**Background**

A national agency for vocational training equips college workshops and the small firms that train with them. Trainees will load machines, assemble small products and test boards with a six-axis collaborative robot arm, standing beside it without a fence. The agency buys by tender for several years. College staff do the repairs themselves and keep few spares. A control box already exists.

**Goals**

- Carry 5 kg, with its centre of gravity up to 50 mm beyond the tool face, and hold it at any reach without a time limit.
- Working radius 886.5 mm, from the shoulder axis to the last joint's axis.
- Each joint turns 175° either way from the stretched arm, at 150°/s in the three joints nearest the base and 180°/s in the wrist.
- Return to a taught point within ±0.1 mm.
- Stop on contact with a person, to ISO 10218-1 and ISO/TS 15066.
- If power fails at standstill, hold the load and sink no more than 30 mm at the tool. Each joint can be freed by hand without power.
- Staff can exchange a joint with hand tools. The joints share as many parts as their loads allow.

**Constraints**

- 500 arms a year.
- Mass up to 27 kg, so that two people can place it.
- Indoor workshops with dust and splashes: IP54. No cable outside the arm between base and tool.
- Supply from the box by one cable: 48 V DC, 10 A continuous, 21 A for moments, and a CAN bus. Average draw 200 W.
- Mounting: four M8 bolts on a 148 mm circle, and two 6 mm pins on the same circle, midway between bolts.
- Tool face to ISO 9409-1-50-4-M6, with an eight-pole M8 socket giving 24 V at 0.8 A.

The designer's answer:

**What the stretched arm asks of each joint**

The worst static case is the arm held out level. From the shoulder to the fourth axis I allow 408 + 376 = 784 mm. The next wrist offset is 102.5 mm, which makes up the 886.5 mm radius. With the tool turned outward, the load's centre lies √(102.5² + 144²) = 177 mm from the fourth axis, so 961 mm from the shoulder. The payload then asks 5 × 9.81 × 0.961 = 47 N m. The arm's own weight adds about 71 N m, by my estimate of the link masses. The shoulder must hold 118 N m without end, the elbow about 49 N m and the first wrist joint about 11 N m.

**Two joint sizes, not one or six**

One size everywhere would be simplest for spares. But a large joint weighs about 4.9 kg and a small one 1.4 kg. Large joints in the wrist would add some 10 kg, for 34 kg in all, and about 85 N m at the shoulder. Six sizes would suit the loads best and fill the spares store. I take two: large for base, shoulder and elbow, small for the wrist. The elbow is stronger than it needs to be, and I accept that weight.

**A reducer without backlash**

At 886.5 mm, 0.1 mm is 23 seconds of arc. A planetary reducer with 3 minutes of backlash would let the tool wander 0.8 mm. A strain wave gear has practically none, and its open centre lets wires through.

| | Large | Small |
|---|---|---|
| Gear | size 25, 120:1 | size 14, 100:1 |
| Average / peak torque | 133 / 207 N m | 13.5 / 34 N m |
| Static need | 118 N m | 11 N m |
| Motor torque needed, at 70 % efficiency | 1.4 N m | 0.16 N m |
| Motor torque given | 2.4 N m | 0.42 N m |
| Motor speed needed / given | 3000 / 3200 rpm | 3000 / 3800 rpm |

The motors are frameless, bonded into the housing and onto a hollow shaft. A crossed roller bearing, 60 x 90 x 13 in the large joint, carries the output. The shoulder's peak of 207 N m tilts the base joint's bearing, and loads its 75.5 mm race with 2 × 207 / 0.0755 = 5.5 kN, against a rating of 24.3 kN.

**Taking joints apart from outside**

Every housing has an output flange at its nose and a port at right angles that takes its neighbour. Screws driven from inside the port would mean stripping a joint to exchange it. Instead, ten hexagon screws stand in the port, and their heads pass keyholes in the flange. A twist of 11° locks it, and a spanner tightens the screws through the seam. On the 98 mm circle, ten M5 screws at 5 kN and a friction of 0.15 pass 10 × 5000 × 0.15 × 0.049 = 368 N m, above the gear's peak. An acetal ring and a rubber band then close the seam.

The upper arm's collars have no seam. Each is held by eight M5 screws, driven from the tube's side.

**Holding on when the power goes**

A disc brake would need a coil that keeps lifting its full clamping spring. I use a pin that drops between four teeth on the motor shaft. Its large coil holds with 0.17² × 36 = 1.0 W. The toothed ring is pinched between dry linings, so it slips when caught at speed: 2 × 0.35 × 150 N × 16 mm = 1.7 N m, or 200 N m at the joint.

The price is free travel. The pin may wait a quarter of a motor turn, 0.75° at a large joint and 0.9° at a small one. At a friction of 0.45 the ring slips only at 259 N m, above the gear's 207 N m peak, so the linings need checking on arrival, and shims of 0.5 to 1.3 mm in all are picked on the bench until the large ring slips at 200 N m. At the same friction of 0.45 the small ring would slip at 37 N m, above its gear's 34 N m, so its shim must be picked too, which the model doesn't provide for yet.

**Four wires through the middle**

With the drives in the box, eighteen motor leads would have to twist through the first joint, besides those of encoders and brakes. With a drive board in each joint, two power wires and a bus pair suffice. They run loose in a tube along each axis. In the large joint, 175° over 146 mm is 1200° a metre; in the small one it is 1610°. Fine-stranded wire should bear this, but its life is to be tested.

One magnetic encoder reads the motor. A second reads the output, and tells at power-up which turn the motor is in. Each board carries a slow fuse that suits the wire leaving it.

**Links that are stiff rather than strong**

The upper tube is 6061, 86 mm across with an 8 mm wall, because M4 threads and a dowel stand in its end faces. At the turned ends, 85 over 70 mm, 207 N m gives only 6.4 MPa. The forearm needs no end threads, so 76 x 4 mm is enough: its bored ends, 76 over 70 mm, see 17 MPa, and about three times that at the cross pins' holes, against a fatigue strength of 97 MPa. It is bonded onto spigots and backed by cross pins. A damaged forearm is therefore replaced whole.

**Making 500 a year**

- Housings and base are investment cast in A356. The motor jacket's wire channels and the port's pockets come with the casting, and only seats, faces, holes and the locating notch are machined. The small housing's thin screw bosses should be sectioned on the first castings.
- The elbow is a plain curved shell, sand cast round one core.
- Caps are moulded in PC-ABS, at 1,500 a year of each size.
- Flanges, shafts and rings are turned. Output flanges are 7075, and the hubs and rings that take the clamping are C45.
- The brake's flat rings are laser cut from wear plate.
- Gears, motors, bearings, seals, solenoids, encoders and connectors are bought.

**Building it, and opening it again**

The gear is meshed on the bench, where a dial shows whether it sits evenly. Gear and rotor enter the housing from the front. Hub, bearing, a shim picked by gauging, and the flange follow. Carrier, brake and board go in from behind. The joints are then coupled from the base up, each with its wires fed through first. The caps and the base cover close last, so every drive board, and the knob that releases each brake, can be reached by taking off a cap's three screws.

**Check against the brief**

- Payload: met on torque, 118 of 133 N m at the shoulder and 11 of 13.5 N m in the wrist. Motor heat in a long hold is to be tested.
- Working radius: met, 886.5 mm.
- Travel: missed at the elbow and, over a table, at the shoulder, though each joint by itself could turn ±175°. The upper arm meets a table soon after it passes level. When the elbow is folded, the forearm's plane lies 19 mm from the base axis and meets the shoulder housing, and the wrist meets the upper arm. There are no hard stops, so the controller must keep the limits. Clearing the fold takes wider offsets and a heavier arm: will the range that is left do for the agency?
- Speed: to be tested under load. Both motor sizes need 3000 rpm. The large motor's 3200 rpm leaves only 6 % for the voltage lost in cable and wires. That is 3 V, and the loss at 21 A must be worked out with the box's cable.
- Repeatability: to be tested.
- Contact stop: to be tested. It relies on motor current, as there are no torque sensors. ISO 10218-1 also asks that no single fault disable the stop; how boards and box ensure this isn't shown, and must be worked out before release.
- Power failure: missed on paper, and to be tested. The free travel of three joints adds up to 12.1 + 6.7 + 2.2 = 21 mm. The falling arm then makes the shoulder's brake slip: 118 N m over 0.75° is 1.5 J, and the spare 200 − 118 = 82 N m stops it within about 1.1°, up to 17 mm more at the tool. By the same sum, slip at the elbow and wrist adds 4 mm. Friction in the gear shortens this, but 21 + 17 + 4 = 42 mm is too far over 30 to rely on it. The toothed rings need six teeth instead of four, for 42 × 4/6 = 28 mm. This counts on the picked shims: with a plain 1 mm shim and a friction of 0.3, the large rings would slip at 173 N m, and the tool sink 14 + 17 + 3 = 34 mm. With six teeth the gaps pass sooner, so a stronger pin spring and coil must be worked out, or the pin may skip at full speed. The solenoids are overdriven for 40 ms to pull in, which should be tried on the first ones.
- Release by hand: missed. Each joint can be freed without power, but the cap must come off first and someone must hold the arm. It is too slow for freeing a trapped person. Each cap needs a sealed pull to the brake's knob, which lets the pin spring back when let go, and a guard over it, so that no passing sleeve drops the arm. How the pull takes hold of the knob as the cap closes, and gets out past the cap's flared band, must be worked out.
- Exchange with hand tools: met, with spanner, hexagon keys, screwdriver and cutters for the cable ties. At the elbow's port the wires must also be peeled out of a bead of hot-melt. The sealant that collars and notches need against splashes must be cut out with a knife, and renewed.
- Shared parts: met mechanically, with two joint sizes. The soldered fuse comes in four ratings, so a spare board must match its place.
- Mass: met, 24 kg estimated of the 27 kg allowed, with 3 × 4.9 + 3 × 1.4 = 18.9 kg in the joints.
- IP54: to be tested. Cap rims and moving seams are sealed. Splashes would still pass a bare base cover and the caps' screw holes, so a foam gasket lies between cover and base, and a nylon washer under each cap screw's head. The collars, the tool ring and the locating screws' notches have no gasket, and must be closed with sealant, a step that the assembly order lacks so far.
- No outside cable: met, as all seven runs from base to tool pass inside joints and links.
- Supply: to be tested. Lifting with the shoulder alone at full speed takes 118 × 2.62 / 0.7 = 440 W, or 9.2 A. The motor's own losses and the other joints come on top, and must fit within the 21 A for moments. The 200 W average depends on the cycle.
- Mounting and tool face: met, with four holes for M8 bolts and, midway between them, two 6 mm pin holes on 148 mm, and four M6 threads on 50 mm round the standard's 31.5 mm centre. The tool board is laid out for 24 V at 0.8 A; its output is to be tested.
- Volume: 500 a year suits the chosen processes; not costed.

**Brakes that sink too far and open too slowly**

The model that follows has neither the six teeth, with their spring and coil, nor the pulls in the caps. Both hold up its release, because trainees stand beside the arm.

design.py (build123d, millimetres) builds the pieces and their assembly, and ends with product, the parts list, where each made piece names the folder of its shop programs. Its other words: bodies: what moves as one, the first standing still; joins: how the copies of a body hold; joints: a tree, each at 0 in the pose drawn; couples: gears, screws, belts and cables; springs: their two ends; cables: drawn only; order: each copy with the way it comes from, and how far; show: about six seconds of the product at work; stands: false if it is held, hung or bolted down; mounted: what a wall, door or bench holds; yearly: how many are made in a year; spec: the ratings, loads, sizes and flows of such a product; drives: what moves each axis; tools: tool points with their payload; harnesses: wires and cables with their ends, holds and runs, cut to length. Part 1 of 3:

FILE: design.py
"""Six-axis collaborative arm: 5 kg payload, 886.5 mm working radius, three large and three small joint modules."""
import functools
import math
from collections import defaultdict, namedtuple
from types import SimpleNamespace

from build123d import *


# ---------------------------------------------------------------- axes and pose
SHOULDER_HEIGHT = 122
SHOULDER_OFFSET = 140.5
UPPER_ARM = 408
ELBOW_OFFSET = 121.5
FOREARM = 376
WRIST_OFFSET = 102.5
TOOL_OFFSET = 94
TRAVEL = 175  # each way from the upright, stretched arm
POSE = {"J1": -45, "J2": 2, "J3": 64, "J4": 0, "J5": 100, "J6": 90}
BASE_TURN = 135  # where the base's connector points

# ---------------------------------------------------------------- shop standards
PITCH = {2: 0.4, 2.5: 0.45, 3: 0.5, 4: 0.7, 5: 0.8, 6: 1, 8: 1.25}  # ISO 261
CLEARANCE = {2: 2.4, 2.5: 2.9, 3: 3.4, 4: 4.5, 5: 5.5, 6: 6.6, 8: 9}  # ISO 273, medium
CAP_HEAD = {2: 3.8, 2.5: 4.5, 3: 5.5, 4: 7, 5: 8.5, 6: 10}  # ISO 4762
KEY = {2: 1.5, 2.5: 2, 3: 2.5, 4: 3, 5: 4, 6: 5}
HEX_HEAD = {3: (5.5, 2), 5: (8, 3.5)}  # ISO 4017
CAPTIVE_WASHER = {3: (6, 0.6), 5: (9, 1)}  # ISO 10644, small series
DOWEL_D = 4  # ISO 2338
CROSS_RECESSED = ("ISO7045", "ISO7046")
PAN_HEAD = {2: 4, 3: 5.6}  # ISO 7045
SUNK_HEAD = 4.7  # ISO 7046 M2.5
LEAD = 0.5  # lead-in chamfers
EDGE = 0.3  # broken edges
CAST_EDGE = 0.5  # broken edges where a cut face meets a casting's skin
SLIP = 0.04  # play of a pilot, taken off the shaft
COUPLING_PLAY = 0.1  # of a flange that is twisted home in its recess
BOND = 0.1  # play of a bonded seat
RETAIN = 0.02  # play of a seat that centres, and is filled with retaining compound
LOCATE = 0.01  # play of the pilots and sliding seats that keep cam and encoder on the axis
JOURNAL = 0.01  # over size on the ground seat of a ball bearing or a cam (k5), under size on a crossed roller bearing's (h6)
Clip = namedtuple("Clip", "t groove_d groove_w b")
CIRCLIP = {14: Clip(1, 13.4, 1.1, 2.1), 17: Clip(1, 16.2, 1.1, 2.3), 22: Clip(1.2, 21, 1.3, 2.8), 26: Clip(1.2, 24.9, 1.3, 3.1)}  # DIN 471

# ---------------------------------------------------------------- both modules
RIM_SLANT = 15
GASKET_T = 3  # closed-cell foam, which takes up the scatter of a cast rim
GASKET_SQUEEZE = 1
CAP_DRAFT = 1.5
CAP_SKIRT = 2.7
CAP_FLARE, CAP_BLEND = 2.8, 2.5  # the slope from a cap's band to its wall, and the radius at both its edges
CAP_FLOOR = 1.5  # under the cap screws' washers
CAP_WASHER = (3.2, 5.5, 0.5)  # bore, diameter and thickness; they seal the screw holes
CAP_GROOVE = 0.5
CAP_PANEL = (20, 56)  # the plain field between the ribs of the large caps
CROWN_D, CROWN_EDGE = 69, 2.3  # the raised top of the small caps
FACET_D, FACET_SHIFT = 67, 2.5  # their bevel, which widens away from the side port
CREASE_W = 2.5  # the slope of the arched crease
BEAD_BLEND = 3  # radius in which the rim's bead runs out
NOSE_BEAD = (0.5, 4.5)  # height and width, on the large housings
FACE_GROOVE = (1.5, 0.3)  # width and depth, in the output flanges
INDEX_NOTCH = (5, 2, 7)  # width, depth and length, in their face opposite the locating screw
RING_T = 4.5  # the fixed black ring of a seam
RING_PILOT = 1.5
RING_SHIM = 0.3  # picked after gauging, so that the fixed ring lies flat on the housing and nips the bearing by 0.01 to 0.04
SLIDER_SUNK, SLIDER_PLAY = 0.5, 0.5  # the rebate that centres a sliding ring, in the fixed ring or on the forearm tube
LIP_TRAVEL = 0.8  # by which a band's lip is bent back: 14 and 9 N on the sliding rings, and 8 and 5 N in a seam that is 0.45 wider
BAND_PROUD = 0.2  # once it is stretched on
# groove, lip and neck of a band: depth under the housing's surface, distance from the sliding ring's back
BAND_LIP = [(-BAND_PROUD, 0.7), (1.9, 1.8), (2.3, 1.5), (2.3, 1.1), (0.9, 0.4 - LIP_TRAVEL), (1.2, -LIP_TRAVEL), (3.2, 0.5)]
HUB_ROOT = 0.5  # radius under the output hub's lip, inside the bearing's chamfer
COUPLING_ANGLES = [a for a in range(0, 360, 30) if a % 180]
COLLAR_ANGLES = [a for a in range(0, 360, 30) if a % 90]
TWIST = 11  # from a keyhole's eye to the end of its slot
POST_ANGLES = (60, 180, 300)
RIB_ANGLES = (40, 160, 280)
TRUNK_ANGLE, MOTOR_ANGLE, BRAKE_ANGLE = 0, 120, 240  # where the wires rise to the board
CODE_SCREW_ANGLE = 160
POST_AF = 5.5
POST_STUD, SHORT_STUD = 6, 4
BOARD_T = 1.6
READER = (5, 5, 1)  # encoder chip
READ_GAP = 0.5
AIR_GAP = 0.6  # of the motors
MAGNET_OVERHANG = 2
FLAT = 0.4  # under the set screw
KEY_W, KEY_L, KEY_SEAT, KEY_WAY = 2, 8, 1.2, 1  # DIN 6885 A, with its depths in shaft and cam
TAIL_LIP, TAIL_GAP = 1, 0.3  # the tail bearing lies against a lip in the brake hub, and clear of the shaft's end
SEAL_RAMP = 1.5  # from a wire tube's tail up to its body, which leads it into the O-ring
PRELOAD = 0.1  # by which spring washers press into each seat
COIL_FLOOR, COIL_FLATS, KNOB_L = 1, 4, 1.5  # of the solenoids
GUIDE_SUNK = 1
BRACKET_T, BRACKET_W, BRACKET_RISE, BRACKET_FOOT = 0.8, 6, 9, 4.6  # of the cable brackets
TIE_NOTCH = (3, 1)
TIE_POST = 12
FUSE = (2.7, 6.1, 2.7)  # size 2410
FUSE_AMPS = {"J1": 12, "J2": 12, "J3": 7, "J4": 5, "J5": 5, "J6": 2}  # each suits the wire that leaves that joint
SINK_R, SINK_W, SINK_ARC = 37, 12, 84  # the heat block under the large boards' transistors
SINK_SCREW_ANGLE, SINK_GRIP, SINK_TUNNEL = 20, 10, (10, 13)
PAD_T, PAD_SQUEEZE = 3, 0.3
BUSH_HEAD = 1.5
BUSH_SHANK, BUSH_PRESS, BUSH_BARB = 6, 0.08, 0.2


class Module:
    """Sizes of a joint module, large and small. Z is its axis, from the output to the cap; X is the side port's axis."""

    def __init__(m, name):
        size = lambda large, small: large if name == "Large" else small
        m.name = name
        # housing
        m.barrel_d = size(118, 78)
        m.neck_d = size(116, 76)
        m.nose_z = size(-63, -44.5)
        m.port_x = size(66, 47.5)
        m.blend = size(4, 3)
        m.crease_z = size(-31, -21.5)
        m.rim_z = size(47.5, 32.5)
        m.bead_d = m.barrel_d + 1.4
        m.bead_w = size(3, 2.5)
        m.room_d = size(110, 72)
        m.sleeve_d = size(94, 57)  # round the stator
        m.rib_w = size(9, 7)
        # side port
        m.recess_d = size(111, 72)
        m.recess = size(6, 5)
        m.floor_x = m.port_x - m.recess
        m.port_rib, m.port_boss = size((3, 10), (2, 6.5))
        m.port_rings = size((19, 39), (12, 25))
        m.pocket_depth = size(22, 14)
        m.window_w = size(20, 13)
        # cap
        m.cap_z = size(83, 63)
        m.cap_wall = size(2.5, 2)
        m.cap_edge = size(7, 3)
        m.crown_h = size(0, 2.5)
        m.cap_band = size(7.5, 6.5)
        m.cap_band_d = m.bead_d + 2.8
        m.groove_pitch, m.groove_field = size((5, 55), (4, 30))
        # keyhole coupling
        m.face_z = m.floor_x - size(SHOULDER_OFFSET, WRIST_OFFSET)
        m.coupling_pcd = size(98, 62)
        m.coupling_screw = size((5, 16), (3, 12))
        m.flange_t = size(7.5, 6.4)  # the sliding ring is pushed back over flange and washers, and leaves the whole gap to the spanner
        m.face_groove_d = size(72, 48)
        m.coupling_tap, m.port_tap = size((12.5, 14), (10, 12))
        m.eye_d = size(10, 7)
        m.locating_screw = size((3, 6), (2.5, 5))
        m.locating_h = m.recess - CAP_HEAD[m.locating_screw[0]] / 2
        m.seam_z = m.face_z + m.recess
        m.ring_z = m.nose_z - RING_T
        m.slider_bore, m.slider_z, m.track_z = m.recess_d + 0.3, m.ring_z - size(1.2, 1), m.ring_z + SLIDER_SUNK
        m.band_stretch = size(1.3, 0.9)  # by which a band is moulded smaller than it sits
        # output bearing
        m.bearing_bore, m.bearing_d, m.bearing_w = size((60, 90, 13), (45, 61, 8))
        m.bearing_z = m.nose_z - RING_PILOT
        m.bearing_back = m.bearing_z + m.bearing_w
        m.nip = size(0.3, 0.2)  # between flange and hub: they clamp even an inner ring that is 0.12 or 0.075 narrow
        m.inner_shoulder_d = size(71, 50.5)
        m.ring_bore = size(80, 56)
        m.ring_pcd, m.ring_count, m.ring_screw = size((103, 12, (4, 10)), (68.5, 8, (2.5, 8)))
        # tightened to 11 and 1.8 N m, these screws clamp the inner ring with 67 to 100 and 21 to 32 kN, and pass 330 and 75 N m at least
        m.flange_pcd, m.flange_screw = size((48, (6, 20)), (37, (3, 16)))
        m.flange_angles = [a + side * size(17, 14) for a in range(0, 360, 90) for side in (-1, 1)]
        m.flange_sunk = size(8, 5.5)
        m.hub_z = m.bearing_z + RING_PILOT + m.nip
        m.hub_back = m.bearing_back + size(5, 2)  # the lip that bears this clamping
        # strain wave gear
        m.gear_size, m.ratio = size((25, 120), (14, 100))
        m.cup_d = size(63.5, 35.6)
        m.boss_d, m.boss_bore, m.boss_t = size((40, 20, 3), (23, 11, 2.5))
        m.cup_pcd, m.cup_count, m.cup_screw = size((30, 8, (6, 20)), (17, 6, (4, 12)))  # by friction they pass 250 and 43 N m
        m.cup_sunk = m.cup_screw[0] + 0.4  # their heads lie in the hub
        m.cup_ring_t = size(8, 6)
        m.cup_z = m.hub_back - size(1.5, 1)
        m.spline_z = m.cup_z + size(22, 18.5)
        m.spline_d, m.spline_w = size((85, 10), (50, 6))
        m.spline_pcd, m.spline_count, m.spline_screw = size((75, 12, (4, 20)), (44, 6, (3, 14)))
        m.gear_room_d = size(86, 56)
        m.plate_z = m.spline_z + m.spline_w
        m.cam_back = m.plate_z - 0.7
        m.cam_hub_d, m.cam_hub = size((34, 6), (23, 5))
        m.cam_z = m.spline_z - m.cam_hub
        m.key_z = (m.cam_z + m.cam_back) / 2
        # motor
        m.web_z = m.plate_z + size(3, 2)
        m.web_back = m.web_z + size(7.5, 6.5)
        m.jacket_z = m.web_z + size(2, 3)
        m.web_bore = size(65, 36)
        m.stator_d, m.stack, m.stator_bore, m.rotor_bore = size((85, 23, 63, 51), (50, 14, 35, 26))
        m.winding, m.stator_rim = size((5.5, 2.2), (4, 1.6))
        m.stack_z = m.web_back + 1 + m.winding
        m.winding_back = m.stack_z + m.stack + m.winding
        m.lead_r = size(36.5, 21)
        m.rotor_z = m.stack_z - MAGNET_OVERHANG
        m.rotor_back = m.stack_z + m.stack + MAGNET_OVERHANG
        m.ball, m.journal_d, m.ball_d, m.ball_w, m.ball_inner_d = size((6805, 25, 37, 7, 28.8), (6802, 15, 24, 5, 17.9))
        m.front_ball_z = m.rotor_z - 2 - m.ball_w
        m.seal_d, m.seal_w = size((32, 4), (21, 3))
        m.seal_z = m.plate_z + size(1.5, 1)
        m.shaft_end_d, m.shaft_bore = size((22, 17), (14, 10.5))
        # carrier
        m.seat_z = size(32, 21.5)
        m.carrier_d = size(107, 70)
        m.carrier_back = size(38, 26)
        m.carrier_pilot = 1.5
        m.carrier_screw = size((4, 12), (3, 10))
        m.post_r = size(48.5, 30.5)
        m.spacer_r = size(37, 21)
        m.spacer, m.post = size((20, 40), (15, 30))
        m.post_stud = size(POST_STUD, SHORT_STUD)
        m.wave_h = 1.5  # fitted height of the bearings' wave washer
        m.rear_ball_z = m.carrier_back - 1.5 - m.wave_h - m.ball_w
        m.notch_r, m.notch_w = size((44, 20), (27.5, 14))
        m.tie_post_r = m.notch_r - size(4, 3)  # its thread stays clear of the carrier's pilot
        # brake
        m.brake_z = m.carrier_back + 0.5
        m.brake_d = size(36, 23)
        m.lining_z = m.brake_z + size(5.5, 4.4)
        m.lining_t = size(1, 0.5)
        m.star_z = m.lining_z + m.lining_t
        m.star_t, m.star_bore, m.star_root_d, m.star_d = size((2, 28, 40, 48), (1.5, 18, 24, 29))
        m.star_teeth, m.tooth_w = 4, size(6, 4)
        m.clamp_z = m.star_z + m.star_t + m.lining_t
        m.brake_nose_z = m.clamp_z - 0.4  # the clamp ring follows the linings as they wear
        m.clamp_t, m.shim_t, m.shim_d = size((1.5, 1, 37), (1, 0.5, 24))
        m.pinch_newtons, m.pinch_h, m.pinch_free = size((150, 2, 4), (40, 1.5, 3))
        m.pinch_turns, m.pinch_t, m.pinch_waves = size((2, 0.35, 3), (2, 0.2, 3))
        m.pinch_z = m.clamp_z + m.clamp_t
        m.clip_z = m.pinch_z + m.pinch_h + m.shim_t
        m.brake_nose_d, m.brake_flats = size((26, 24.4), (17, 15.8))
        # at full speed a gap between two teeth passes the pin in 3.2 ms or more; its spring sends it home in 2.4 ms or less
        m.pin_d, m.stroke, m.pin_newtons = size((4, 3, 2), (3, 2, 1))
        m.pin_h = m.star_z + m.star_t / 2 - m.carrier_back
        m.pin_r = m.star_d / 2 + 0.5
        m.guide_w, m.guide_l, m.guide_foot = size((6, 26, 3), (5, 19, 2.5))
        m.nose_thread, m.nose_pitch, m.guide_eye = size((8, 1, 12), (6, 0.75, 9))  # the solenoid's nose, and the upright that takes it
        m.guide_r, m.guide_h = m.pin_r + EDGE + m.guide_w / 2, m.pin_h + m.guide_eye / 2
        m.guide_screw = size((3, 10), (2, 8))
        m.coil_r = m.guide_r + m.guide_w / 2
        m.coil_l, m.coil_d, m.rod_d, m.pin_spring_l = size((16, 15, 1.6, 5), (11, 11, 1.2, 3.5))
        m.coil_end = m.coil_r + m.coil_l
        m.pin_end = m.coil_end - COIL_FLOOR - m.pin_spring_l
        m.coil_ohms, m.pull_amps, m.hold_amps = size((36, 1, 0.17), (72, 0.5, 0.085))  # the coils need 0.14 and 0.07 A to hold
        m.set_screw = size((3, 6), (2.5, 4))
        m.set_screw_z = (m.brake_z + m.lining_z) / 2
        # board, encoders and wire tube
        m.board_d = size(106, 69)
        m.board_z = m.carrier_back + m.spacer
        m.brake_back = m.board_z - READER[2] - READ_GAP
        m.code_d = size(36, 23)
        m.reader_r = m.code_d / 2 - size(3, 1.5)
        m.code_z = m.board_z + BOARD_T + READER[2] + READ_GAP
        m.sockets = {"port power": size((28, -6, 0), (16.6, -3.5, 0)), "port bus": size((36, 8, 90), (21, 6, 90)),  # x, y and the way each faces
                     "tube power": (*polar(size(42, 28), 270), 90), "tube bus": (*polar(size(23, 16), 215), 215),
                     "motor": (*polar(size(27.5, 16.5), MOTOR_ANGLE), MOTOR_ANGLE), "brake": (*polar(size(38, 22.5), BRAKE_ANGLE), BRAKE_ANGLE)}
        m.brake_slot_r = size(49, 31)
        m.fuse_spot = size((2.5, -35.5), (1.8, -22.5))
        m.tube_d, m.tube_bore, m.bush_bore = size((16, 13, 11), (9.5, 7.5, 6))
        m.seal_cord = size(1.5, 1)
        m.tail_ball, m.tail_d, m.tail_ball_d, m.tail_w, m.tail_inner_d = size((6702, 15, 21, 4, 16.8), (679, 9, 14, 4.5, 10.4))
        m.tail_back = m.brake_back - TAIL_LIP
        m.tail_z = m.tail_back - m.tail_w
        m.tube_end = m.code_z + 5.5
        m.tube_flange_d, m.tube_flange_t, m.tube_pcd = size((33, 6, 25), (24, 5, 17.5))
        m.tube_screw = size((3, 8), (2, 6))
        m.tie_x = size(-21, -11.5)  # from the cable bracket's screw


LARGE, SMALL = Module("Large"), Module("Small")

# ---------------------------------------------------------------- base
BASE_D = 172
BASE_FLANGE = 18
BASE_CONE_D = 138
BASE_TOP = SHOULDER_HEIGHT + LARGE.seam_z
BASE_PCD = 148  # four M8 bolts and two 6 mm pins
BASE_SCALLOP_D = 20
BASE_PIN_D = 6
BASE_ROOM_D, BASE_ROOM_H, BASE_THROAT_D = 116, 24, 82
EARTH_R, EARTH_ANGLE, EARTH_LUG = 48.5, -75, 0.8
BASE_TIE_ANGLE = 20
COVER_D, COVER_T, COVER_SUNK, COVER_PCD = 134, 1.5, 5, 125
COVER_GASKET, COVER_SQUEEZE = 1.5, 0.5  # closed-cell foam
COVER_LIFT = COVER_T + COVER_GASKET - COVER_SQUEEZE  # from the base's seat to the screw heads
SOCKET_X, SOCKET_Z, SOCKET_BOSS, SOCKET_CORNER = 87, 23, 34, 3
SOCKET_FLANGE, SOCKET_FLANGE_T, SOCKET_HOLES, SOCKET_BORE = 30, 3, 22, 20
SOCKET_NOSE, SOCKET_BACK = 14, 8
SOCKET_GASKET, SOCKET_SQUEEZE = 1, 0.2
PLUG_D, PLUG_L = 27, 56
PLUG_FLUTES, PLUG_EARS = 24, (5, 27, 5)  # on its coupling nut, and across its cable clamp
CABLE_D = 11

# ---------------------------------------------------------------- upper arm
UPPER_TUBE_D = 86
UPPER_TUBE_WALL = 8
UPPER_SEAT_D = 85  # the tube's turned ends
COLLAR_H, COLLAR_RIM, COLLAR_TOP_D = 24, 8, 92
COLLAR_NECK, COLLAR_COVE = 6, 8
COLLAR_END = LARGE.recess + COLLAR_H
COLLAR_FLOOR, COLLAR_BORE = 7, 64
TUBE_SCREW, TUBE_SCREW_PCD = (4, 12), 78
DOWEL_L = 10
COLLAR_GRIP = 11  # under the screw heads
UPPER_TUBE_L = UPPER_ARM - 2 * (LARGE.floor_x + COLLAR_FLOOR)

# ---------------------------------------------------------------- forearm
FORE_TUBE_D = 76
FORE_TUBE_WALL = 4
FORE_BORE = FORE_TUBE_D - 2 * FORE_TUBE_WALL
ELBOW_RIM = ELBOW_OFFSET + LARGE.seam_z
ELBOW_END_D = 82
ELBOW_THROAT = ELBOW_RIM - ELBOW_END_D / 2  # radius on the inside of the bend
ELBOW_BEND_X = LARGE.neck_d / 2 + ELBOW_THROAT
ELBOW_END_X = 88
ELBOW_WALL = 5
ELBOW_MOUTH_D, ELBOW_FLANGE = 82, 22
ELBOW_TAP = 10.5  # its coupling threads keep a floor over the cored room
SPIGOT_L, SPIGOT_BORE = 28, 52
FORE_SEAT_D, FORE_SEAT_L = 70, SPIGOT_L + 0.5  # the tube's bored ends
CROSS_PIN_L, CROSS_PIN_IN = 8, 14  # from the tube's ends
CROSS_PIN_EYE = 4.4  # in the tube: its bond line takes up what two jigs stray
FORE_END_Z = SMALL.ring_z - SMALL.face_z  # from the keyhole face to the tube's end
FORE_TUBE_L = FOREARM - SMALL.floor_x - FORE_END_Z - ELBOW_END_X
FORE_END_BORE = 36

# ---------------------------------------------------------------- tool end
TOOL_D = 75
TOOL_RING_T, TOOL_RING_BORE = 6.5, 47
TOOL_BODY_H = TOOL_OFFSET + SMALL.face_z - TOOL_RING_T
TOOL_SCREW, TOOL_SCREW_PCD = (2.5, 12), 64
INDEX_POCKET = (4, 0.5, 1)  # side, depth and corner radius, in the ring's floor under the flange's notch
TOOL_PILOT = 1.5
REGISTER_D, REGISTER_H, CENTRE_D, CENTRE_DEPTH, TOOL_PCD, TOOL_PIN_D = 63, 6, 31.5, 6, 50, 6  # ISO 9409-1-50-4-M6
TOOL_ROOM_D, TOOL_LEDGE_Z = 56, 14
TOOL_WELL_D, TOOL_WELL_Z = 38, 10
TOOL_BOARD_D, TOOL_BOARD_PCD = 52, 44
TOOL_SOCKET_Z, TOOL_SOCKET_X, TOOL_SOCKET_L = 20, 36.5, 9
TOOL_SOCKET_PITCH = 0.5  # M8 x 0.5, the panel thread of an IEC 61076-2-104 socket
TOOL_FLAT_W = 12
TOOL_TIE_R, TOOL_TIE_ANGLE = 26, 52  # the eye for a cable tie in the ring
TOOL_SOCKETS = {"power": (-12, 5.5, 0), "bus": (-14, -6, 0), "socket": (8, -10.5, 90)}
KNURL_D, KNURL_L = 11, 11
KNURL_TEETH, KNURL_ROWS, KNURL_DEPTH = 20, 7, 0.25

LOW = (Align.CENTER, Align.CENTER, Align.MIN)
HIGH = (Align.CENTER, Align.CENTER, Align.MAX)
OUTWARD = (Align.MIN, Align.CENTER)


# ================================================================ features
Holes = namedtuple("Holes", "name face spots d depth kind head fine", defaults=("drill", None, None))


def polar(r, angle):
    return r * math.cos(math.radians(angle)), r * math.sin(math.radians(angle))


def circle_of(pcd, angles):
    return [polar(pcd / 2, a) for a in angles]


def evenly(count, start=0):
    return [start + 360 * k / count for k in range(count)]


def top(z):
    return Plane.XY.offset(z)


def bottom(z):
    return Plane((0, 0, z), (1, 0, 0), (0, 0, -1))


def side(x, z=0):
    return Plane((x, 0, z), (0, 0, 1), (1, 0, 0))


def pitch_of(holes):
    return holes.fine or PITCH[holes.d]


def pilot_depth(holes):
    """The tap drill of a blind thread goes three pitches further."""
    return holes.depth + 3 * pitch_of(holes)


def drill(*patterns):
    """Holes into the part being built. Kinds: drill, ream, tap (blind), tap through, sink; head is a counterbore, fine a fine pitch."""
    for h in patterns:
        steps = [(h.d, h.depth)] + [h.head] * bool(h.head)
        if h.kind == "ream":
            steps.append((h.d - 0.2, h.depth + 0.6))
        if h.kind == "tap":
            steps.append((h.d - pitch_of(h), pilot_depth(h)))
        with Locations(h.face), Locations(*h.spots):
            for d, depth in steps:
                Cylinder(d / 2, depth, align=HIGH, mode=Mode.SUBTRACT)
            if h.kind == "sink":
                Cone(0, SUNK_HEAD / 2, SUNK_HEAD / 2, align=HIGH, mode=Mode.SUBTRACT)


def chamfered(corners):
    """(diameter, z) or (diameter, z, chamfer) round a half section, as (radius, z) with the chamfers cut."""
    points = [Vector(c[0] / 2, c[1]) for c in corners]
    out = []
    for k, (corner, p) in enumerate(zip(corners, points)):
        beside = points[k - 1], points[(k + 1) % len(points)]
        out += [p + (q - p).normalized() * corner[2] for q in beside] if len(corner) > 2 else [p]
    return [(p.X, p.Y) for p in out]


def half_section(corners):
    with BuildSketch(Plane.XZ) as sketch:
        with BuildLine():
            Polyline(*chamfered(corners), close=True)
        make_face()
    return sketch.sketch


def ring_section(bore, d, z0, z1, edge=None):
    return [c + (edge,) * bool(edge) for c in ((bore, z0), (d, z0), (d, z1), (bore, z1))]


def turned(corners, *holes):
    with BuildPart() as piece:
        revolve(half_section(corners), Axis.Z)
        drill(*holes)
    return piece.part


def rim_plane(m, above=0):
    """The slanted plane in which housing and cap meet."""
    return Plane(Pos(0, 0, m.rim_z) * Rot(0, -RIM_SLANT, 0)).offset(above)


def coupling_threads(m, floor):
    return Holes("coupling threads", floor, circle_of(m.coupling_pcd, COUPLING_ANGLES), m.coupling_screw[0], m.coupling_tap, "tap")


def notch_width(m):
    return CAP_HEAD[m.locating_screw[0]] + 0.1


def notch_plane(m, floor):
    """Looks at the rim of a port from outside, on the locating screw's axis; its X runs out of the port."""
    return Plane(floor.location * side(m.neck_d / 2 + 4, m.locating_h).location)


def notch_depth(m):
    return (m.neck_d - m.recess_d) / 2 + 4.5


def locating_notch(m, floor):
    with BuildSketch(notch_plane(m, floor)) as notch:
        with Locations((m.recess / 2, 0)):
            SlotCenterToCenter(m.recess, notch_width(m))
    return notch.sketch


def keyholes(m, z):
    with BuildSketch(top(z)) as keys:
        for a in COUPLING_ANGLES:
            with BuildLine(mode=Mode.PRIVATE):
                way = CenterArc((0, 0), m.coupling_pcd / 2, a, TWIST)
            SlotArc(way, CLEARANCE[m.coupling_screw[0]])
            with Locations(polar(m.coupling_pcd / 2, a + TWIST)):
                Circle(m.eye_d / 2)
    return keys.sketch


def locating_thread(m, z):
    d, length = m.locating_screw
    return Holes("locating thread", side(m.recess_d / 2, z + m.locating_h), [(0, 0)], d, length + 1, "tap")


# ================================================================ housing and cap
def housing_bore(m, stock=0):
    """Bearing seat, gear room, gear seat, web, winding room and stator seat, from the nose back."""
    s, d, far = stock, 2 * stock, m.cap_z
    seat = m.spline_z - 1
    winding_room = m.stator_d - m.stator_rim
    return [(0, m.nose_z - 1), (m.bearing_d - d, m.nose_z - 1), (m.bearing_d - d, m.bearing_back - s), (m.gear_room_d - d, m.bearing_back - s),
            (m.gear_room_d - d, seat - s), (m.spline_d - d, seat - s), (m.spline_d - d, m.web_z - s), (m.web_bore - d, m.web_z - s),
            (m.web_bore - d, m.web_back + s), (winding_room - d, m.web_back + s), (winding_room - d, m.stack_z + s),
            (m.stator_d + SLIP - d, m.stack_z + s), (m.stator_d + SLIP - d, far), (0, far)]


def housing_holes(m):
    return [Holes("bearing ring threads", bottom(m.nose_z), circle_of(m.ring_pcd, evenly(m.ring_count, 180 / m.ring_count)), m.ring_screw[0], m.ring_screw[1] - 0.5, "tap"),
            Holes("gear threads", bottom(m.web_z), circle_of(m.spline_pcd, evenly(m.spline_count)), m.spline_screw[0], m.web_back - m.web_z, "tap through"),
            Holes("carrier threads", top(m.seat_z), circle_of(2 * m.post_r, RIB_ANGLES), m.carrier_screw[0], 8, "tap"),
            coupling_threads(m, side(m.floor_x))._replace(depth=m.port_tap)]


def nose_relief(m):
    """What the nose is slimmer by, below an arched crease that slopes up to the barrel."""
    r, neck, foot, rise = m.barrel_d / 2, m.neck_d / 2, m.nose_z + 2, m.crease_z - m.nose_z - 2
    under_port = min(foot, -neck - m.blend - 0.5)
    arch = Edge.make_spline([(-r - 1, foot + 0.15 * rise), (-0.55 * r, foot + 0.72 * rise), (-0.1 * r, m.crease_z), (0.5 * r, foot + 0.56 * rise), (r + 1, under_port)])
    heights = {a: arch.find_intersection_points(Axis((polar(r, a)[0], 0, 0), (0, -1, 0)))[0].Y for a in evenly(48, 180)}
    crease = lambda radius: Edge.make_spline([(*polar(radius, a), z + CREASE_W * (radius - r) / (r - neck)) for a, z in heights.items()], periodic=True, parameters=list(range(49)))
    bead_h, bead_w = NOSE_BEAD
    bead = [(m.neck_d + 2 * bead_h, -2 * r), (m.neck_d + 2 * bead_h, m.nose_z + bead_w), (m.neck_d, m.nose_z + bead_w + 2 * bead_h)] if m is LARGE else [(m.neck_d, -2 * r)]
    with BuildPart() as relief:
        extrude(Face.make_surface_from_curves(crease(neck - 0.2), crease(r + 0.2)), amount=r, dir=(0, 0, -1))
        add(turned([(0, -2 * r), *bead, (m.neck_d, 0), (0, 0)]), rotation=(0, 0, 180), mode=Mode.SUBTRACT)
    return relief.part


@functools.cache
def housing_casting(m, stock=0):
    r = m.barrel_d / 2
    with BuildPart() as housing:
        # barrel and side port, blended
        with Locations((0, 0, m.nose_z - stock)):
            Cylinder(r, m.cap_z - m.nose_z, align=LOW, rotation=(0, 0, 180))
        with BuildSketch(side(0)):
            Circle(m.neck_d / 2)
        extrude(amount=m.port_x + stock)
        fillet([e for e in housing.edges() if e.geom_type not in (GeomType.CIRCLE, GeomType.LINE)], m.blend)
        add(nose_relief(m), mode=Mode.SUBTRACT)
        # slanted rim with its bead
        with BuildPart() as bead:
            Cylinder(m.bead_d / 2, m.cap_z, align=LOW, rotation=(0, 0, 180))
            split(bisect_by=rim_plane(m, -m.bead_w - BEAD_BLEND), keep=Keep.TOP)
            fillet(bead.faces().sort_by(Axis.Z)[0].edges(), BEAD_BLEND)
        split(bisect_by=rim_plane(m), keep=Keep.BOTTOM)
        # room for the carrier, and a ribbed jacket round the motor in which the wires rise
        with Locations((0, 0, m.seat_z + stock)):
            Cylinder(m.room_d / 2, m.cap_z, align=LOW, rotation=(0, 0, 180), mode=Mode.SUBTRACT)
        with BuildSketch(top(m.jacket_z)) as jacket:
            Circle(m.room_d / 2)
            Circle(m.sleeve_d / 2, mode=Mode.SUBTRACT)
            with PolarLocations(0, len(RIB_ANGLES), RIB_ANGLES[0]):
                Rectangle(r, m.rib_w, align=OUTWARD, mode=Mode.SUBTRACT)
            fillet([v for v in jacket.vertices() if abs(v.Y) > 1], 2)
        extrude(amount=m.seat_z + stock - m.jacket_z, mode=Mode.SUBTRACT)
        revolve(half_section(housing_bore(m, stock)), Axis.Z, mode=Mode.SUBTRACT)
        # the port's recess, its pockets between rings and ribs, and the wire window
        with BuildSketch(side(m.floor_x + stock)):
            Circle(m.recess_d / 2 - stock)
        extrude(amount=m.recess, mode=Mode.SUBTRACT)
        hub_r, middle_r = m.port_rings
        with BuildSketch(side(m.port_x), mode=Mode.PRIVATE) as window:
            Polygon((0, 0), polar(r, -26), polar(r, 26), align=None)
            Circle(middle_r - m.port_rib / 2, mode=Mode.INTERSECT)
            with Locations((hub_r / 2 + 0.5, 0)):
                SlotCenterToCenter(hub_r, m.window_w)
        with BuildPart(mode=Mode.SUBTRACT):
            with BuildSketch(side(m.port_x)) as pockets:
                Circle(m.recess_d / 2 - 1.5)
                for a in COUPLING_ANGLES + [180]:
                    with Locations(Rot(0, 0, a) * Pos(hub_r, 0)):
                        Rectangle(r, m.port_rib, align=OUTWARD, mode=Mode.SUBTRACT)
                with BuildSketch(mode=Mode.SUBTRACT):
                    for ring_r in (middle_r, hub_r):
                        Circle(ring_r + m.port_rib / 2)
                        Circle(ring_r - m.port_rib / 2, mode=Mode.SUBTRACT)
                with Locations(*[Rot(0, 0, a) * Pos(middle_r, 0) for a in COUPLING_ANGLES]):
                    Rectangle(r, m.port_boss, align=OUTWARD, mode=Mode.SUBTRACT)
                fillet([v for v in pockets.vertices() if abs(v.Y) > 0.1], m.port_rib / 2)
            extrude(amount=-m.recess - m.pocket_depth)
            Cylinder(r, 4 * r, rotation=(0, 0, 180), mode=Mode.SUBTRACT)
        with BuildPart(mode=Mode.SUBTRACT):
            extrude(window.sketch, amount=-m.port_x)
            Cylinder(m.sleeve_d / 2 + 1, 4 * r, rotation=(0, 0, 180), mode=Mode.SUBTRACT)
    return housing.part


def lead_in(face, d):
    """Chamfers the mouth of a bore in the part being built."""
    with Locations(face):
        Cone(d / 2 - LEAD, d / 2 + LEAD, 2 * LEAD, align=HIGH, mode=Mode.SUBTRACT)


def make_housing(m):
    with BuildPart() as housing:
        add(housing_casting(m))
        lead_in(bottom(m.nose_z), m.bearing_d)
        lead_in(top(m.seat_z), m.stator_d + SLIP)
        lead_in(side(m.port_x), m.recess_d)
        drill(*housing_holes(m))
        extrude(locating_notch(m, side(m.floor_x)), amount=-notch_depth(m), mode=Mode.SUBTRACT)
    return housing.part


def cap_cone(m, d, draft=CAP_DRAFT):
    """Half section of a drafted body of diameter d at the rim's mean height, from below the rim to the cap's top."""
    slope = 2 * math.tan(math.radians(draft))
    return lambda z1: [(0, 0), (d + slope * m.rim_z, 0), (d - slope * (z1 - m.rim_z), z1), (0, z1)]


def cap_seat(m, above=0):
    return rim_plane(m, GASKET_T - GASKET_SQUEEZE + above)


def cap_dome(m, wall=0):
    """The cap's drafted body, or the room inside its wall. The small one has a crown and a bevel."""
    z = m.cap_z - wall
    with BuildPart() as dome:
        revolve(half_section(cap_cone(m, m.barrel_d - 2 * wall)(z - m.crown_h)), Axis.Z)
        fillet(dome.edges().sort_by(Axis.Z)[-1], m.cap_edge - wall)
        if m.crown_h:
            revolve(half_section(cap_cone(m, CROWN_D - 2 * wall)(z)), Axis.Z)
            fillet(dome.edges().sort_by(Axis.Z)[-1], CROWN_EDGE - wall)
            apex = m.cap_z + FACET_D / 2 - math.sqrt(2) * wall
            with Locations((FACET_SHIFT, 0)):
                Cone(apex, 0, apex, align=LOW, mode=Mode.INTERSECT)
    return dome.part


@functools.cache
def cap_outside(m):
    """The cap as a solid, with its flared band, ribbed top and screw wells."""
    well_z = m.carrier_back + m.post + CAP_FLOOR
    with BuildPart() as cap:
        add(cap_dome(m))
        with BuildPart() as band:
            revolve(half_section(cap_cone(m, m.cap_band_d + 0.4, 0.6)(m.cap_z)), Axis.Z)
            split(bisect_by=cap_seat(m, m.cap_band - CAP_SKIRT), keep=Keep.BOTTOM)
            chamfer(band.faces().sort_by(Axis.Z)[-1].edges(), CAP_FLARE)
        fillet([e for e in cap.edges() if all(0 < cap_seat(m).to_local_coords(e @ t).Z < m.cap_band for t in (0, 0.5, 1)) and e.length > m.cap_band], CAP_BLEND)
        split(bisect_by=cap_seat(m, -CAP_SKIRT), keep=Keep.TOP)
        with BuildSketch(top(m.cap_z)):
            with GridLocations(m.groove_pitch, 0, int(2 * m.groove_field / m.groove_pitch), 1):
                Rectangle(m.groove_pitch / 2, m.barrel_d)
            Circle(m.groove_field, mode=Mode.INTERSECT)
            if m is LARGE:
                Rectangle(*CAP_PANEL, mode=Mode.SUBTRACT)
            with Locations(*circle_of(2 * m.post_r, POST_ANGLES)):
                Circle(5, mode=Mode.SUBTRACT)
        extrude(amount=-CAP_GROOVE, mode=Mode.SUBTRACT)
        with Locations(top(well_z)), Locations(*circle_of(2 * m.post_r, POST_ANGLES)):
            Cone(3, 3.15, m.cap_z - well_z + 1, align=LOW, mode=Mode.SUBTRACT)
        if m.crown_h:  # the wells open to the crown's rim
            with BuildSketch(top(m.cap_z)):
                with PolarLocations(m.post_r, len(POST_ANGLES), POST_ANGLES[0]):
                    Rectangle(10, 6, align=OUTWARD)
            extrude(amount=-m.crown_h, taper=2 * CAP_DRAFT, mode=Mode.SUBTRACT)
    return cap.part


@functools.cache
def cap_inside(m):
    """The room under the cap, round its three bosses, with the screw holes and the step that takes the housing's rim."""
    boss_z = m.carrier_back + m.post
    with BuildPart() as room:
        add(cap_dome(m, m.cap_wall))
        with Locations(top(boss_z)), Locations(*circle_of(2 * m.post_r, POST_ANGLES)):
            Cone(4.4, 4.6, m.cap_z - boss_z, align=LOW, mode=Mode.SUBTRACT)
            Cylinder(CLEARANCE[3] / 2, CAP_FLOOR, align=LOW)
        with BuildPart():
            revolve(half_section(cap_cone(m, m.bead_d + 0.8, 0.6)(m.cap_z)), Axis.Z)
            split(bisect_by=cap_seat(m), keep=Keep.BOTTOM)
    return room.part


def make_cap(m):
    with BuildPart() as cap:
        add(cap_outside(m))
        add(cap_inside(m), mode=Mode.SUBTRACT)
    return cap.part


def gasket_ovals(m):
    return [(d / 2 / math.cos(math.radians(RIM_SLANT)), d / 2) for d in (m.bead_d - 0.2, m.room_d + 0.6)]


def make_cap_gasket(m):
    outer, inner = gasket_ovals(m)
    with BuildPart() as gasket:
        with BuildSketch():
            Ellipse(*outer)
            Ellipse(*inner, mode=Mode.SUBTRACT)
        extrude(amount=GASKET_T)
    return gasket.part


# ================================================================ base
def base_holes():
    square = [(u * SOCKET_HOLES / 2, v * SOCKET_HOLES / 2) for u in (-1, 1) for v in (-1, 1)]
    return [Holes("bolt holes", bottom(0), circle_of(BASE_PCD, evenly(4, 45)), CLEARANCE[8], BASE_FLANGE),
            Holes("pin holes", bottom(0), circle_of(BASE_PCD, (90, 270)), BASE_PIN_D, 8, "ream"),
            Holes("cover threads", bottom(COVER_SUNK), circle_of(COVER_PCD, evenly(4, 22.5)), 3, 7, "tap"),
            coupling_threads(LARGE, top(BASE_TOP - LARGE.recess)),
            Holes("earth thread", bottom(BASE_ROOM_H), [polar(EARTH_R, EARTH_ANGLE)], 4, 8, "tap"),
            Holes("bracket thread", bottom(BASE_ROOM_H), [polar(EARTH_R, BASE_TIE_ANGLE)], 3, 7, "tap"),
            Holes("socket bore", side(SOCKET_X, SOCKET_Z), [(0, 0)], SOCKET_BORE, SOCKET_X - BASE_THROAT_D / 2 + 3),
            Holes("socket threads", side(SOCKET_X, SOCKET_Z), square, 3, 7, "tap")]


def base_casting(stock=0):
    s, floor = stock, BASE_TOP - LARGE.recess
    with BuildPart() as base:
        revolve(half_section([(0, -s), (BASE_D, -s), (BASE_D, BASE_FLANGE), (BASE_CONE_D, BASE_FLANGE), (LARGE.barrel_d, BASE_TOP - 1),
                              (LARGE.barrel_d, BASE_TOP + s), (0, BASE_TOP + s)]), Axis.Z)
        fillet(base.edges().filter_by(GeomType.CIRCLE).filter_by_position(Axis.Z, BASE_FLANGE - 1, BASE_FLANGE + 1), 3)
        with BuildPart() as boss:
            with Locations((0, 0, -s)):
                Box(SOCKET_X + s, SOCKET_BOSS, SOCKET_Z + SOCKET_BOSS / 2 + s, align=(Align.MIN, Align.CENTER, Align.MIN))
            fillet(boss.edges().filter_by(Axis.X).group_by(Axis.Z)[-1], SOCKET_CORNER)
        with Locations(top(BASE_FLANGE)), Locations(*circle_of(BASE_PCD, evenly(4, 45))):
            Cylinder(BASE_SCALLOP_D / 2, BASE_TOP, align=LOW, mode=Mode.SUBTRACT)
        cover, recess = COVER_D + 1 - 2 * s, LARGE.recess_d - 2 * s
        revolve(half_section([(0, -s), (cover, -s), (cover, COVER_SUNK - s), (BASE_ROOM_D, COVER_SUNK - s), (BASE_ROOM_D, BASE_ROOM_H, 4), (BASE_THROAT_D, BASE_ROOM_H, 2),
                              (BASE_THROAT_D, floor + s), (recess, floor + s), (recess, BASE_TOP + s), (0, BASE_TOP + s)]), Axis.Z, mode=Mode.SUBTRACT)
    return base.part


def make_base():
    with BuildPart() as base:
        add(base_casting())
        flats = base.faces().filter_by(GeomType.PLANE)
        foot, rim, boss = flats.sort_by(Axis.Z)[0], flats.sort_by(Axis.Z)[-1], flats.sort_by(Axis.X)[-1]
        chamfer([edge for face in (foot, rim, boss) for edge in face.outer_wire().edges()], CAST_EDGE)
        lead_in(bottom(0), COVER_D + 1)
        lead_in(top(BASE_TOP), LARGE.recess_d)
        drill(*base_holes())
        extrude(locating_notch(LARGE, top(BASE_TOP - LARGE.recess).rotated((0, 0, 180))), amount=-notch_depth(LARGE), mode=Mode.SUBTRACT)
    return base.part


def cover_holes():
    return Holes("screw holes", top(COVER_T), circle_of(COVER_PCD, evenly(4, -22.5)), CLEARANCE[3], COVER_T)


def make_base_cover():
    with BuildPart() as cover:
        Cylinder(COVER_D / 2, COVER_T, align=LOW)
        drill(cover_holes())
    return cover.part


def make_base_gasket():
    return turned(ring_section(BASE_ROOM_D + 2, COVER_D, 0, COVER_GASKET), cover_holes()._replace(face=top(COVER_GASKET), depth=COVER_GASKET))


# ================================================================ upper arm and forearm
def collar_cove():
    """Where the flare runs into the neck: diameter, z and the radius that blends them."""
    return COLLAR_TOP_D, COLLAR_END - COLLAR_NECK, COLLAR_COVE


def collar_section():
    m = LARGE
    pilot, seat, rim = m.recess_d - COUPLING_PLAY, UPPER_SEAT_D + BOND, m.recess + COLLAR_RIM
    return [(COLLAR_BORE, 0, LEAD), (pilot, 0, LEAD), (pilot, m.recess + 0.2), (m.neck_d, m.recess + 0.2, EDGE), (m.neck_d, rim - 2), (m.neck_d - 2, rim + 1),
            collar_cove()[:2], (COLLAR_TOP_D, COLLAR_END, 1), (seat, COLLAR_END, LEAD), (seat, COLLAR_FLOOR), (COLLAR_BORE, COLLAR_FLOOR, LEAD)]


def tube_end_holes(face):
    """Six screws draw a collar onto the tube's end, and a dowel clocks it, so that shoulder and elbow are parallel."""
    d, length = TUBE_SCREW
    return [Holes("collar threads", face, circle_of(TUBE_SCREW_PCD, evenly(6, 30)), d, length - 1, "tap"),
            Holes("dowel hole", face, circle_of(TUBE_SCREW_PCD, [0]), DOWEL_D, DOWEL_L / 2, "ream")]


def collar_holes():
    d, (threads, dowel) = TUBE_SCREW[0], tube_end_holes(bottom(0))
    return [Holes("screw holes", top(COLLAR_END), circle_of(LARGE.coupling_pcd, COLLAR_ANGLES), CLEARANCE[5], COLLAR_END, head=(9, COLLAR_END - COLLAR_GRIP)), locating_thread(LARGE, 0),
            Holes("tube screw holes", threads.face, threads.spots, CLEARANCE[d], COLLAR_FLOOR, head=(CAP_HEAD[d] + 0.5, d + 0.2)), dowel._replace(depth=COLLAR_FLOOR + 0.5)]


def make_collar():
    _, z, cove = collar_cove()
    with BuildPart() as collar:
        revolve(half_section(collar_section()), Axis.Z)
        fillet(collar.edges().filter_by(GeomType.CIRCLE).filter_by_position(Axis.Z, z - 0.1, z + 0.1), cove)
        drill(*collar_holes())
    return collar.part


def upper_tube_section():
    bore, seat, end = UPPER_TUBE_D - 2 * UPPER_TUBE_WALL, COLLAR_END - COLLAR_FLOOR, UPPER_TUBE_L
    return [(bore, 0, EDGE), (UPPER_SEAT_D, 0, LEAD), (UPPER_SEAT_D, seat), (UPPER_TUBE_D, seat), (UPPER_TUBE_D, end - seat), (UPPER_SEAT_D, end - seat), (UPPER_SEAT_D, end, LEAD), (bore, end, EDGE)]


def upper_tube_holes():
    return tube_end_holes(bottom(0)) + tube_end_holes(top(UPPER_TUBE_L))


def make_upper_tube():
    return turned(upper_tube_section(), *upper_tube_holes())


def cross_pin_holes(tube_end):
    """Two blind holes in a spigot. The forearm is bonded in a fixture that clocks its two couplings; the pins are pressed to the holes' floors
    and potted in the tube's eyes with the same epoxy, so that they back the bond without straining it. tube_end: its plane, with Z into the tube."""
    faces = [Plane(tube_end.location * Rot(0, 0, a) * side(FORE_TUBE_D / 2, CROSS_PIN_IN).location) for a in (90, 270)]
    return [Holes("cross pin hole", face, [(0, 0)], DOWEL_D, CROSS_PIN_L, "ream") for face in faces]


def forearm_tube_section():
    end, guide = FORE_TUBE_L, SMALL.slider_bore - SLIDER_PLAY
    return [(FORE_SEAT_D, 0, EDGE), (FORE_TUBE_D, 0, EDGE), (FORE_TUBE_D, end - SLIDER_SUNK, EDGE), (guide, end - SLIDER_SUNK), (guide, end, 0.1), (FORE_SEAT_D, end, EDGE),
            (FORE_SEAT_D, end - FORE_SEAT_L), (FORE_BORE, end - FORE_SEAT_L), (FORE_BORE, FORE_SEAT_L), (FORE_SEAT_D, FORE_SEAT_L)]


def forearm_tube_holes():
    return [hole._replace(d=CROSS_PIN_EYE, depth=FORE_TUBE_WALL, kind="drill") for hole in cross_pin_holes(top(0)) + cross_pin_holes(bottom(FORE_TUBE_L))]


def make_forearm_tube():
    return turned(forearm_tube_section(), *forearm_tube_holes())


def elbow_bend(mouth_wall=0, end_wall=0):
    """Round sections fanned about the inside of the bend, from the coupling's diameter down to that of the shoulder before the forearm."""
    with BuildPart() as bend:
        for angle in range(0, 91, 15):
            share = math.sin(math.radians(angle)) ** 2
            d = LARGE.neck_d + (ELBOW_END_D - LARGE.neck_d) * share
            with BuildSketch(Plane(Pos(ELBOW_BEND_X, 0, ELBOW_RIM) * Rot(0, -angle, 0) * Pos(-ELBOW_THROAT - d / 2, 0, 0))):
                Circle(d / 2 - mouth_wall - (end_wall - mouth_wall) * share ** 4)
        loft()
    return bend.part


@functools.cache
def elbow_outside():
    with BuildPart() as elbow:
        add(elbow_bend())
        extrude(elbow.faces().filter_by(GeomType.PLANE).sort_by(Axis.X)[-1], amount=ELBOW_END_X - ELBOW_BEND_X)
        with BuildSketch(side(ELBOW_END_X)):
            Circle((FORE_SEAT_D - BOND) / 2)
        extrude(amount=SPIGOT_L)
    return elbow.part


@functools.cache
def elbow_inside(past=1):
    with BuildPart() as room:
        add(elbow_bend(ELBOW_WALL, ELBOW_WALL + 2))
        split(bisect_by=top(ELBOW_RIM - ELBOW_FLANGE), keep=Keep.BOTTOM)
        with Locations((0, 0, ELBOW_RIM - ELBOW_FLANGE - 1)):
            Cylinder(ELBOW_MOUTH_D / 2, ELBOW_FLANGE + 1 + past, align=LOW)
        with BuildSketch(side(ELBOW_BEND_X - 8)):
            Circle(SPIGOT_BORE / 2)
        extrude(amount=ELBOW_END_X + SPIGOT_L + past + 8 - ELBOW_BEND_X)
    return room.part


def elbow_threads(floor):
    return coupling_threads(LARGE, floor)._replace(depth=ELBOW_TAP)

def make_elbow():
    floor = top(ELBOW_RIM - LARGE.recess)
    with BuildPart() as elbow:
        add(elbow_outside())
        chamfer(elbow.edges().sort_by(Axis.X)[-1], LEAD)
        rim, shoulder, _ = elbow.faces().filter_by(GeomType.PLANE).sort_by(Axis.X)
        chamfer(rim.outer_wire().edges() + shoulder.outer_wire().edges(), CAST_EDGE)
        add(elbow_inside(), mode=Mode.SUBTRACT)
        with Locations(floor):
            Cylinder(LARGE.recess_d / 2, LARGE.recess, align=LOW, mode=Mode.SUBTRACT)
        lead_in(top(ELBOW_RIM), LARGE.recess_d)
        drill(elbow_threads(floor), *cross_pin_holes(side(ELBOW_END_X)))
        extrude(locating_notch(LARGE, floor.rotated((0, 0, 180))), amount=-notch_depth(LARGE), mode=Mode.SUBTRACT)
    return elbow.part


def forearm_end_section():
    m = SMALL
    end, spigot = FORE_END_Z + FORE_SEAT_L, FORE_SEAT_D - BOND
    return [(FORE_END_BORE, 0, LEAD), (m.recess_d - COUPLING_PLAY, 0, LEAD), (m.recess_d - COUPLING_PLAY, m.flange_t), (spigot, m.flange_t), (spigot, end, EDGE),
            (SPIGOT_BORE, end, LEAD), (SPIGOT_BORE, FORE_END_Z + 6), (FORE_END_BORE, FORE_END_Z + 6, LEAD)]


def forearm_end_groove():
    """Room for the coupling screws' heads: floor diameter, from, to."""
    return SMALL.inner_shoulder_d, SMALL.flange_t, FORE_END_Z


def make_forearm_end():
    floor, z0, z1 = forearm_end_groove()
    with BuildPart() as end:
        revolve(half_section(forearm_end_section()), Axis.Z)
        revolve(half_section(ring_section(floor, FORE_TUBE_D, z0, z1)), Axis.Z, mode=Mode.SUBTRACT)
        extrude(keyholes(SMALL, 0), amount=SMALL.flange_t, mode=Mode.SUBTRACT)
        drill(locating_thread(SMALL, 0), *cross_pin_holes(top(FORE_END_Z)))
    return end.part


# ================================================================ tool end
def tool_ring_section():
    rim = TOOL_RING_T + SMALL.recess
    return [(TOOL_RING_BORE, -TOOL_PILOT, LEAD), (TOOL_ROOM_D - SLIP, -TOOL_PILOT, EDGE), (TOOL_ROOM_D - SLIP, 0), (TOOL_D, 0, EDGE), (TOOL_D, rim, EDGE),
            (SMALL.recess_d, rim, EDGE), (SMALL.recess_d, TOOL_RING_T), (TOOL_RING_BORE, TOOL_RING_T, LEAD)]


def tool_ring_holes():
    floor = top(TOOL_RING_T)
    return [coupling_threads(SMALL, floor)._replace(depth=TOOL_RING_T, kind="tap through"),
            Holes("body screw holes", floor, circle_of(TOOL_SCREW_PCD, evenly(12, 15)), CLEARANCE[TOOL_SCREW[0]], TOOL_RING_T, "sink"),
            Holes("tie eye", floor, [polar(TOOL_TIE_R, TOOL_TIE_ANGLE + 180)], 2.5, TOOL_RING_T + TOOL_PILOT, head=(6, 2))]


def make_tool_ring():
    width, depth, corner = INDEX_POCKET
    with BuildPart() as ring:
        revolve(half_section(tool_ring_section()), Axis.Z)
        with BuildSketch(top(TOOL_RING_T)), Locations((-SMALL.coupling_pcd / 2, 0)):
            RectangleRounded(width, width, corner)
        extrude(amount=-depth, mode=Mode.SUBTRACT)
        drill(*tool_ring_holes())
        extrude(locating_notch(SMALL, top(TOOL_RING_T)), amount=-notch_depth(SMALL), mode=Mode.SUBTRACT)
    return ring.part


def tool_body_section():
    return [(0, CENTRE_DEPTH), (CENTRE_D, CENTRE_DEPTH), (CENTRE_D, 0, LEAD), (REGISTER_D - SLIP / 2, 0, LEAD), (REGISTER_D - SLIP / 2, REGISTER_H), (TOOL_D, REGISTER_H, 1.5),
            (TOOL_D, TOOL_BODY_H, EDGE), (TOOL_ROOM_D, TOOL_BODY_H, EDGE), (TOOL_ROOM_D, TOOL_LEDGE_Z), (TOOL_WELL_D, TOOL_LEDGE_Z, EDGE), (TOOL_WELL_D, TOOL_WELL_Z), (0, TOOL_WELL_Z)]


def tool_body_holes():
    return [Holes("tool threads", bottom(0), circle_of(TOOL_PCD, evenly(4, 45)), 6, 8, "tap"),
            Holes("tool pin hole", bottom(0), circle_of(TOOL_PCD, [0]), TOOL_PIN_D, 6, "ream"),
            Holes("ring threads", top(TOOL_BODY_H), circle_of(TOOL_SCREW_PCD, evenly(12, 15)), TOOL_SCREW[0], 7, "tap"),
            Holes("board threads", top(TOOL_LEDGE_Z), circle_of(TOOL_BOARD_PCD, (90, 270)), 2.5, 5.5, "tap"),
            Holes("socket thread", side(TOOL_SOCKET_X, TOOL_SOCKET_Z), [(0, 0)], 8, TOOL_SOCKET_X - TOOL_ROOM_D / 2 + 0.5, "tap through", fine=TOOL_SOCKET_PITCH)]


def make_tool_body():
    with BuildPart() as body:
        revolve(half_section(tool_body_section()), Axis.Z)
        with Locations(side(TOOL_SOCKET_X, TOOL_SOCKET_Z)):
            Box(TOOL_FLAT_W, TOOL_D, TOOL_D, align=LOW, mode=Mode.SUBTRACT)
        drill(*tool_body_holes())
    return body.part


# ================================================================ output side of a module
def output_flange_section(m):
    back, seat, end = m.face_z + m.flange_t, m.face_z + m.tube_flange_t, m.hub_z - m.nip
    return [(m.tube_flange_d, m.face_z, EDGE), (m.recess_d - COUPLING_PLAY, m.face_z, LEAD), (m.recess_d - COUPLING_PLAY, back), (m.inner_shoulder_d, back, 1), (m.inner_shoulder_d, m.bearing_z, EDGE),
            (m.bearing_bore - SLIP, m.bearing_z), (m.bearing_bore - SLIP, end, EDGE), (m.tube_d + 0.6, end), (m.tube_d + 0.6, seat, EDGE), (m.tube_flange_d, seat)]


def output_flange_holes(m):
    d = m.flange_screw[0]
    return [Holes("hub screw holes", bottom(m.face_z), circle_of(m.flange_pcd, m.flange_angles), CLEARANCE[d], m.hub_z - m.face_z, head=(CAP_HEAD[d] + 0.5, m.flange_sunk)),
            Holes("wire tube threads", bottom(m.face_z + m.tube_flange_t), circle_of(m.tube_pcd, evenly(4, 45)), m.tube_screw[0], m.tube_screw[1] - 1.5, "tap"),
            locating_thread(m, m.face_z)]


def index_notch(m):
    """Angle, radius of the round end's centre, width."""
    width, _, length = INDEX_NOTCH
    return 180, m.recess_d / 2 - length + width / 2, width


def make_output_flange(m):
    width, depth = FACE_GROOVE
    with BuildPart() as flange:
        revolve(half_section(output_flange_section(m)), Axis.Z)
        revolve(half_section(ring_section(m.face_groove_d - width, m.face_groove_d + width, m.face_z, m.face_z + depth)), Axis.Z, mode=Mode.SUBTRACT)
        extrude(keyholes(m, m.face_z), amount=m.flange_t, mode=Mode.SUBTRACT)
        extrude(open_slots([index_notch(m)], m.face_z, m.recess_d / 2), amount=INDEX_NOTCH[1], mode=Mode.SUBTRACT)
        drill(*output_flange_holes(m))
    return flange.part


def hub_root(m):
    """Where the lip meets the bearing's seat: diameter, z and radius."""
    return m.bearing_bore - JOURNAL, m.bearing_back, HUB_ROOT


def output_hub_section(m):
    """The small hub has one well for the heads of all cup screws; the large one is counterbored."""
    gland, gland_z, seat, bore = m.tube_d + 1.6 * m.seal_cord, m.cup_z - 1.2 * m.seal_cord, hub_root(m)[0], m.tube_d + 0.6
    well, floor = m.cup_pcd + CAP_HEAD[m.cup_screw[0]] + 1, m.hub_z + m.cup_sunk
    mouth = [(bore, m.hub_z, EDGE)] if m is LARGE else [(bore, floor), (well, floor), (well, m.hub_z, EDGE)]
    return [*mouth, (seat, m.hub_z, LEAD), (seat, m.bearing_back), (m.inner_shoulder_d, m.bearing_back), (m.inner_shoulder_d, m.hub_back, EDGE),
            (m.boss_d, m.hub_back, EDGE), (m.boss_d, m.cup_z), (gland, m.cup_z), (gland, gland_z), (bore, gland_z)]


def output_hub_holes(m):
    screws = cup_holes(m, m.hub_z, m.cup_z)._replace(head=(CAP_HEAD[m.cup_screw[0]] + 0.5, m.cup_sunk)) if m is LARGE else cup_holes(m, m.hub_z + m.cup_sunk, m.cup_z)
    return [Holes("flange threads", bottom(m.hub_z), circle_of(m.flange_pcd, m.flange_angles), m.flange_screw[0], m.hub_back - m.hub_z, "tap through"), screws]


def make_output_hub(m):
    _, z, radius = hub_root(m)
    with BuildPart() as hub:
        revolve(half_section(output_hub_section(m)), Axis.Z)
        fillet(hub.edges().filter_by(GeomType.CIRCLE).filter_by_position(Axis.Z, z - 0.1, z + 0.1).sort_by(SortBy.RADIUS)[0], radius)
        drill(*output_hub_holes(m))
    return hub.part


def cup_holes(m, z0, z1):
    return Holes("cup screw holes", bottom(z0), circle_of(m.cup_pcd, evenly(m.cup_count)), CLEARANCE[m.cup_screw[0]], z1 - z0)


def cup_ring_section(m):
    """The nut of all cup screws. Its spigot is bonded in the cup's bore, and closes the tube seal's gland."""
    bore, spigot, tip, face = m.tube_d + 0.4, m.boss_bore - SLIP, m.cup_z + 0.2, m.cup_z + m.boss_t
    return [(bore, tip), (spigot, tip, 0.2), (spigot, face), (m.boss_d, face, EDGE), (m.boss_d, face + m.cup_ring_t, EDGE), (bore, face + m.cup_ring_t, EDGE)]


def cup_ring_holes(m):
    return [Holes("cup threads", top(m.cup_z + m.boss_t + m.cup_ring_t), circle_of(m.cup_pcd, evenly(m.cup_count)), m.cup_screw[0], m.cup_ring_t, "tap through")]


def make_cup_ring(m):
    with BuildPart() as ring:
        revolve(half_section(cup_ring_section(m)), Axis.Z)
        drill(*cup_ring_holes(m))
    return ring.part


def ring_screw_head(m):
    """Counterbore: button heads in the large ring, cap heads in the small one."""
    return (8, 2.4) if m is LARGE else (5, 2.7 + SLIDER_SUNK)
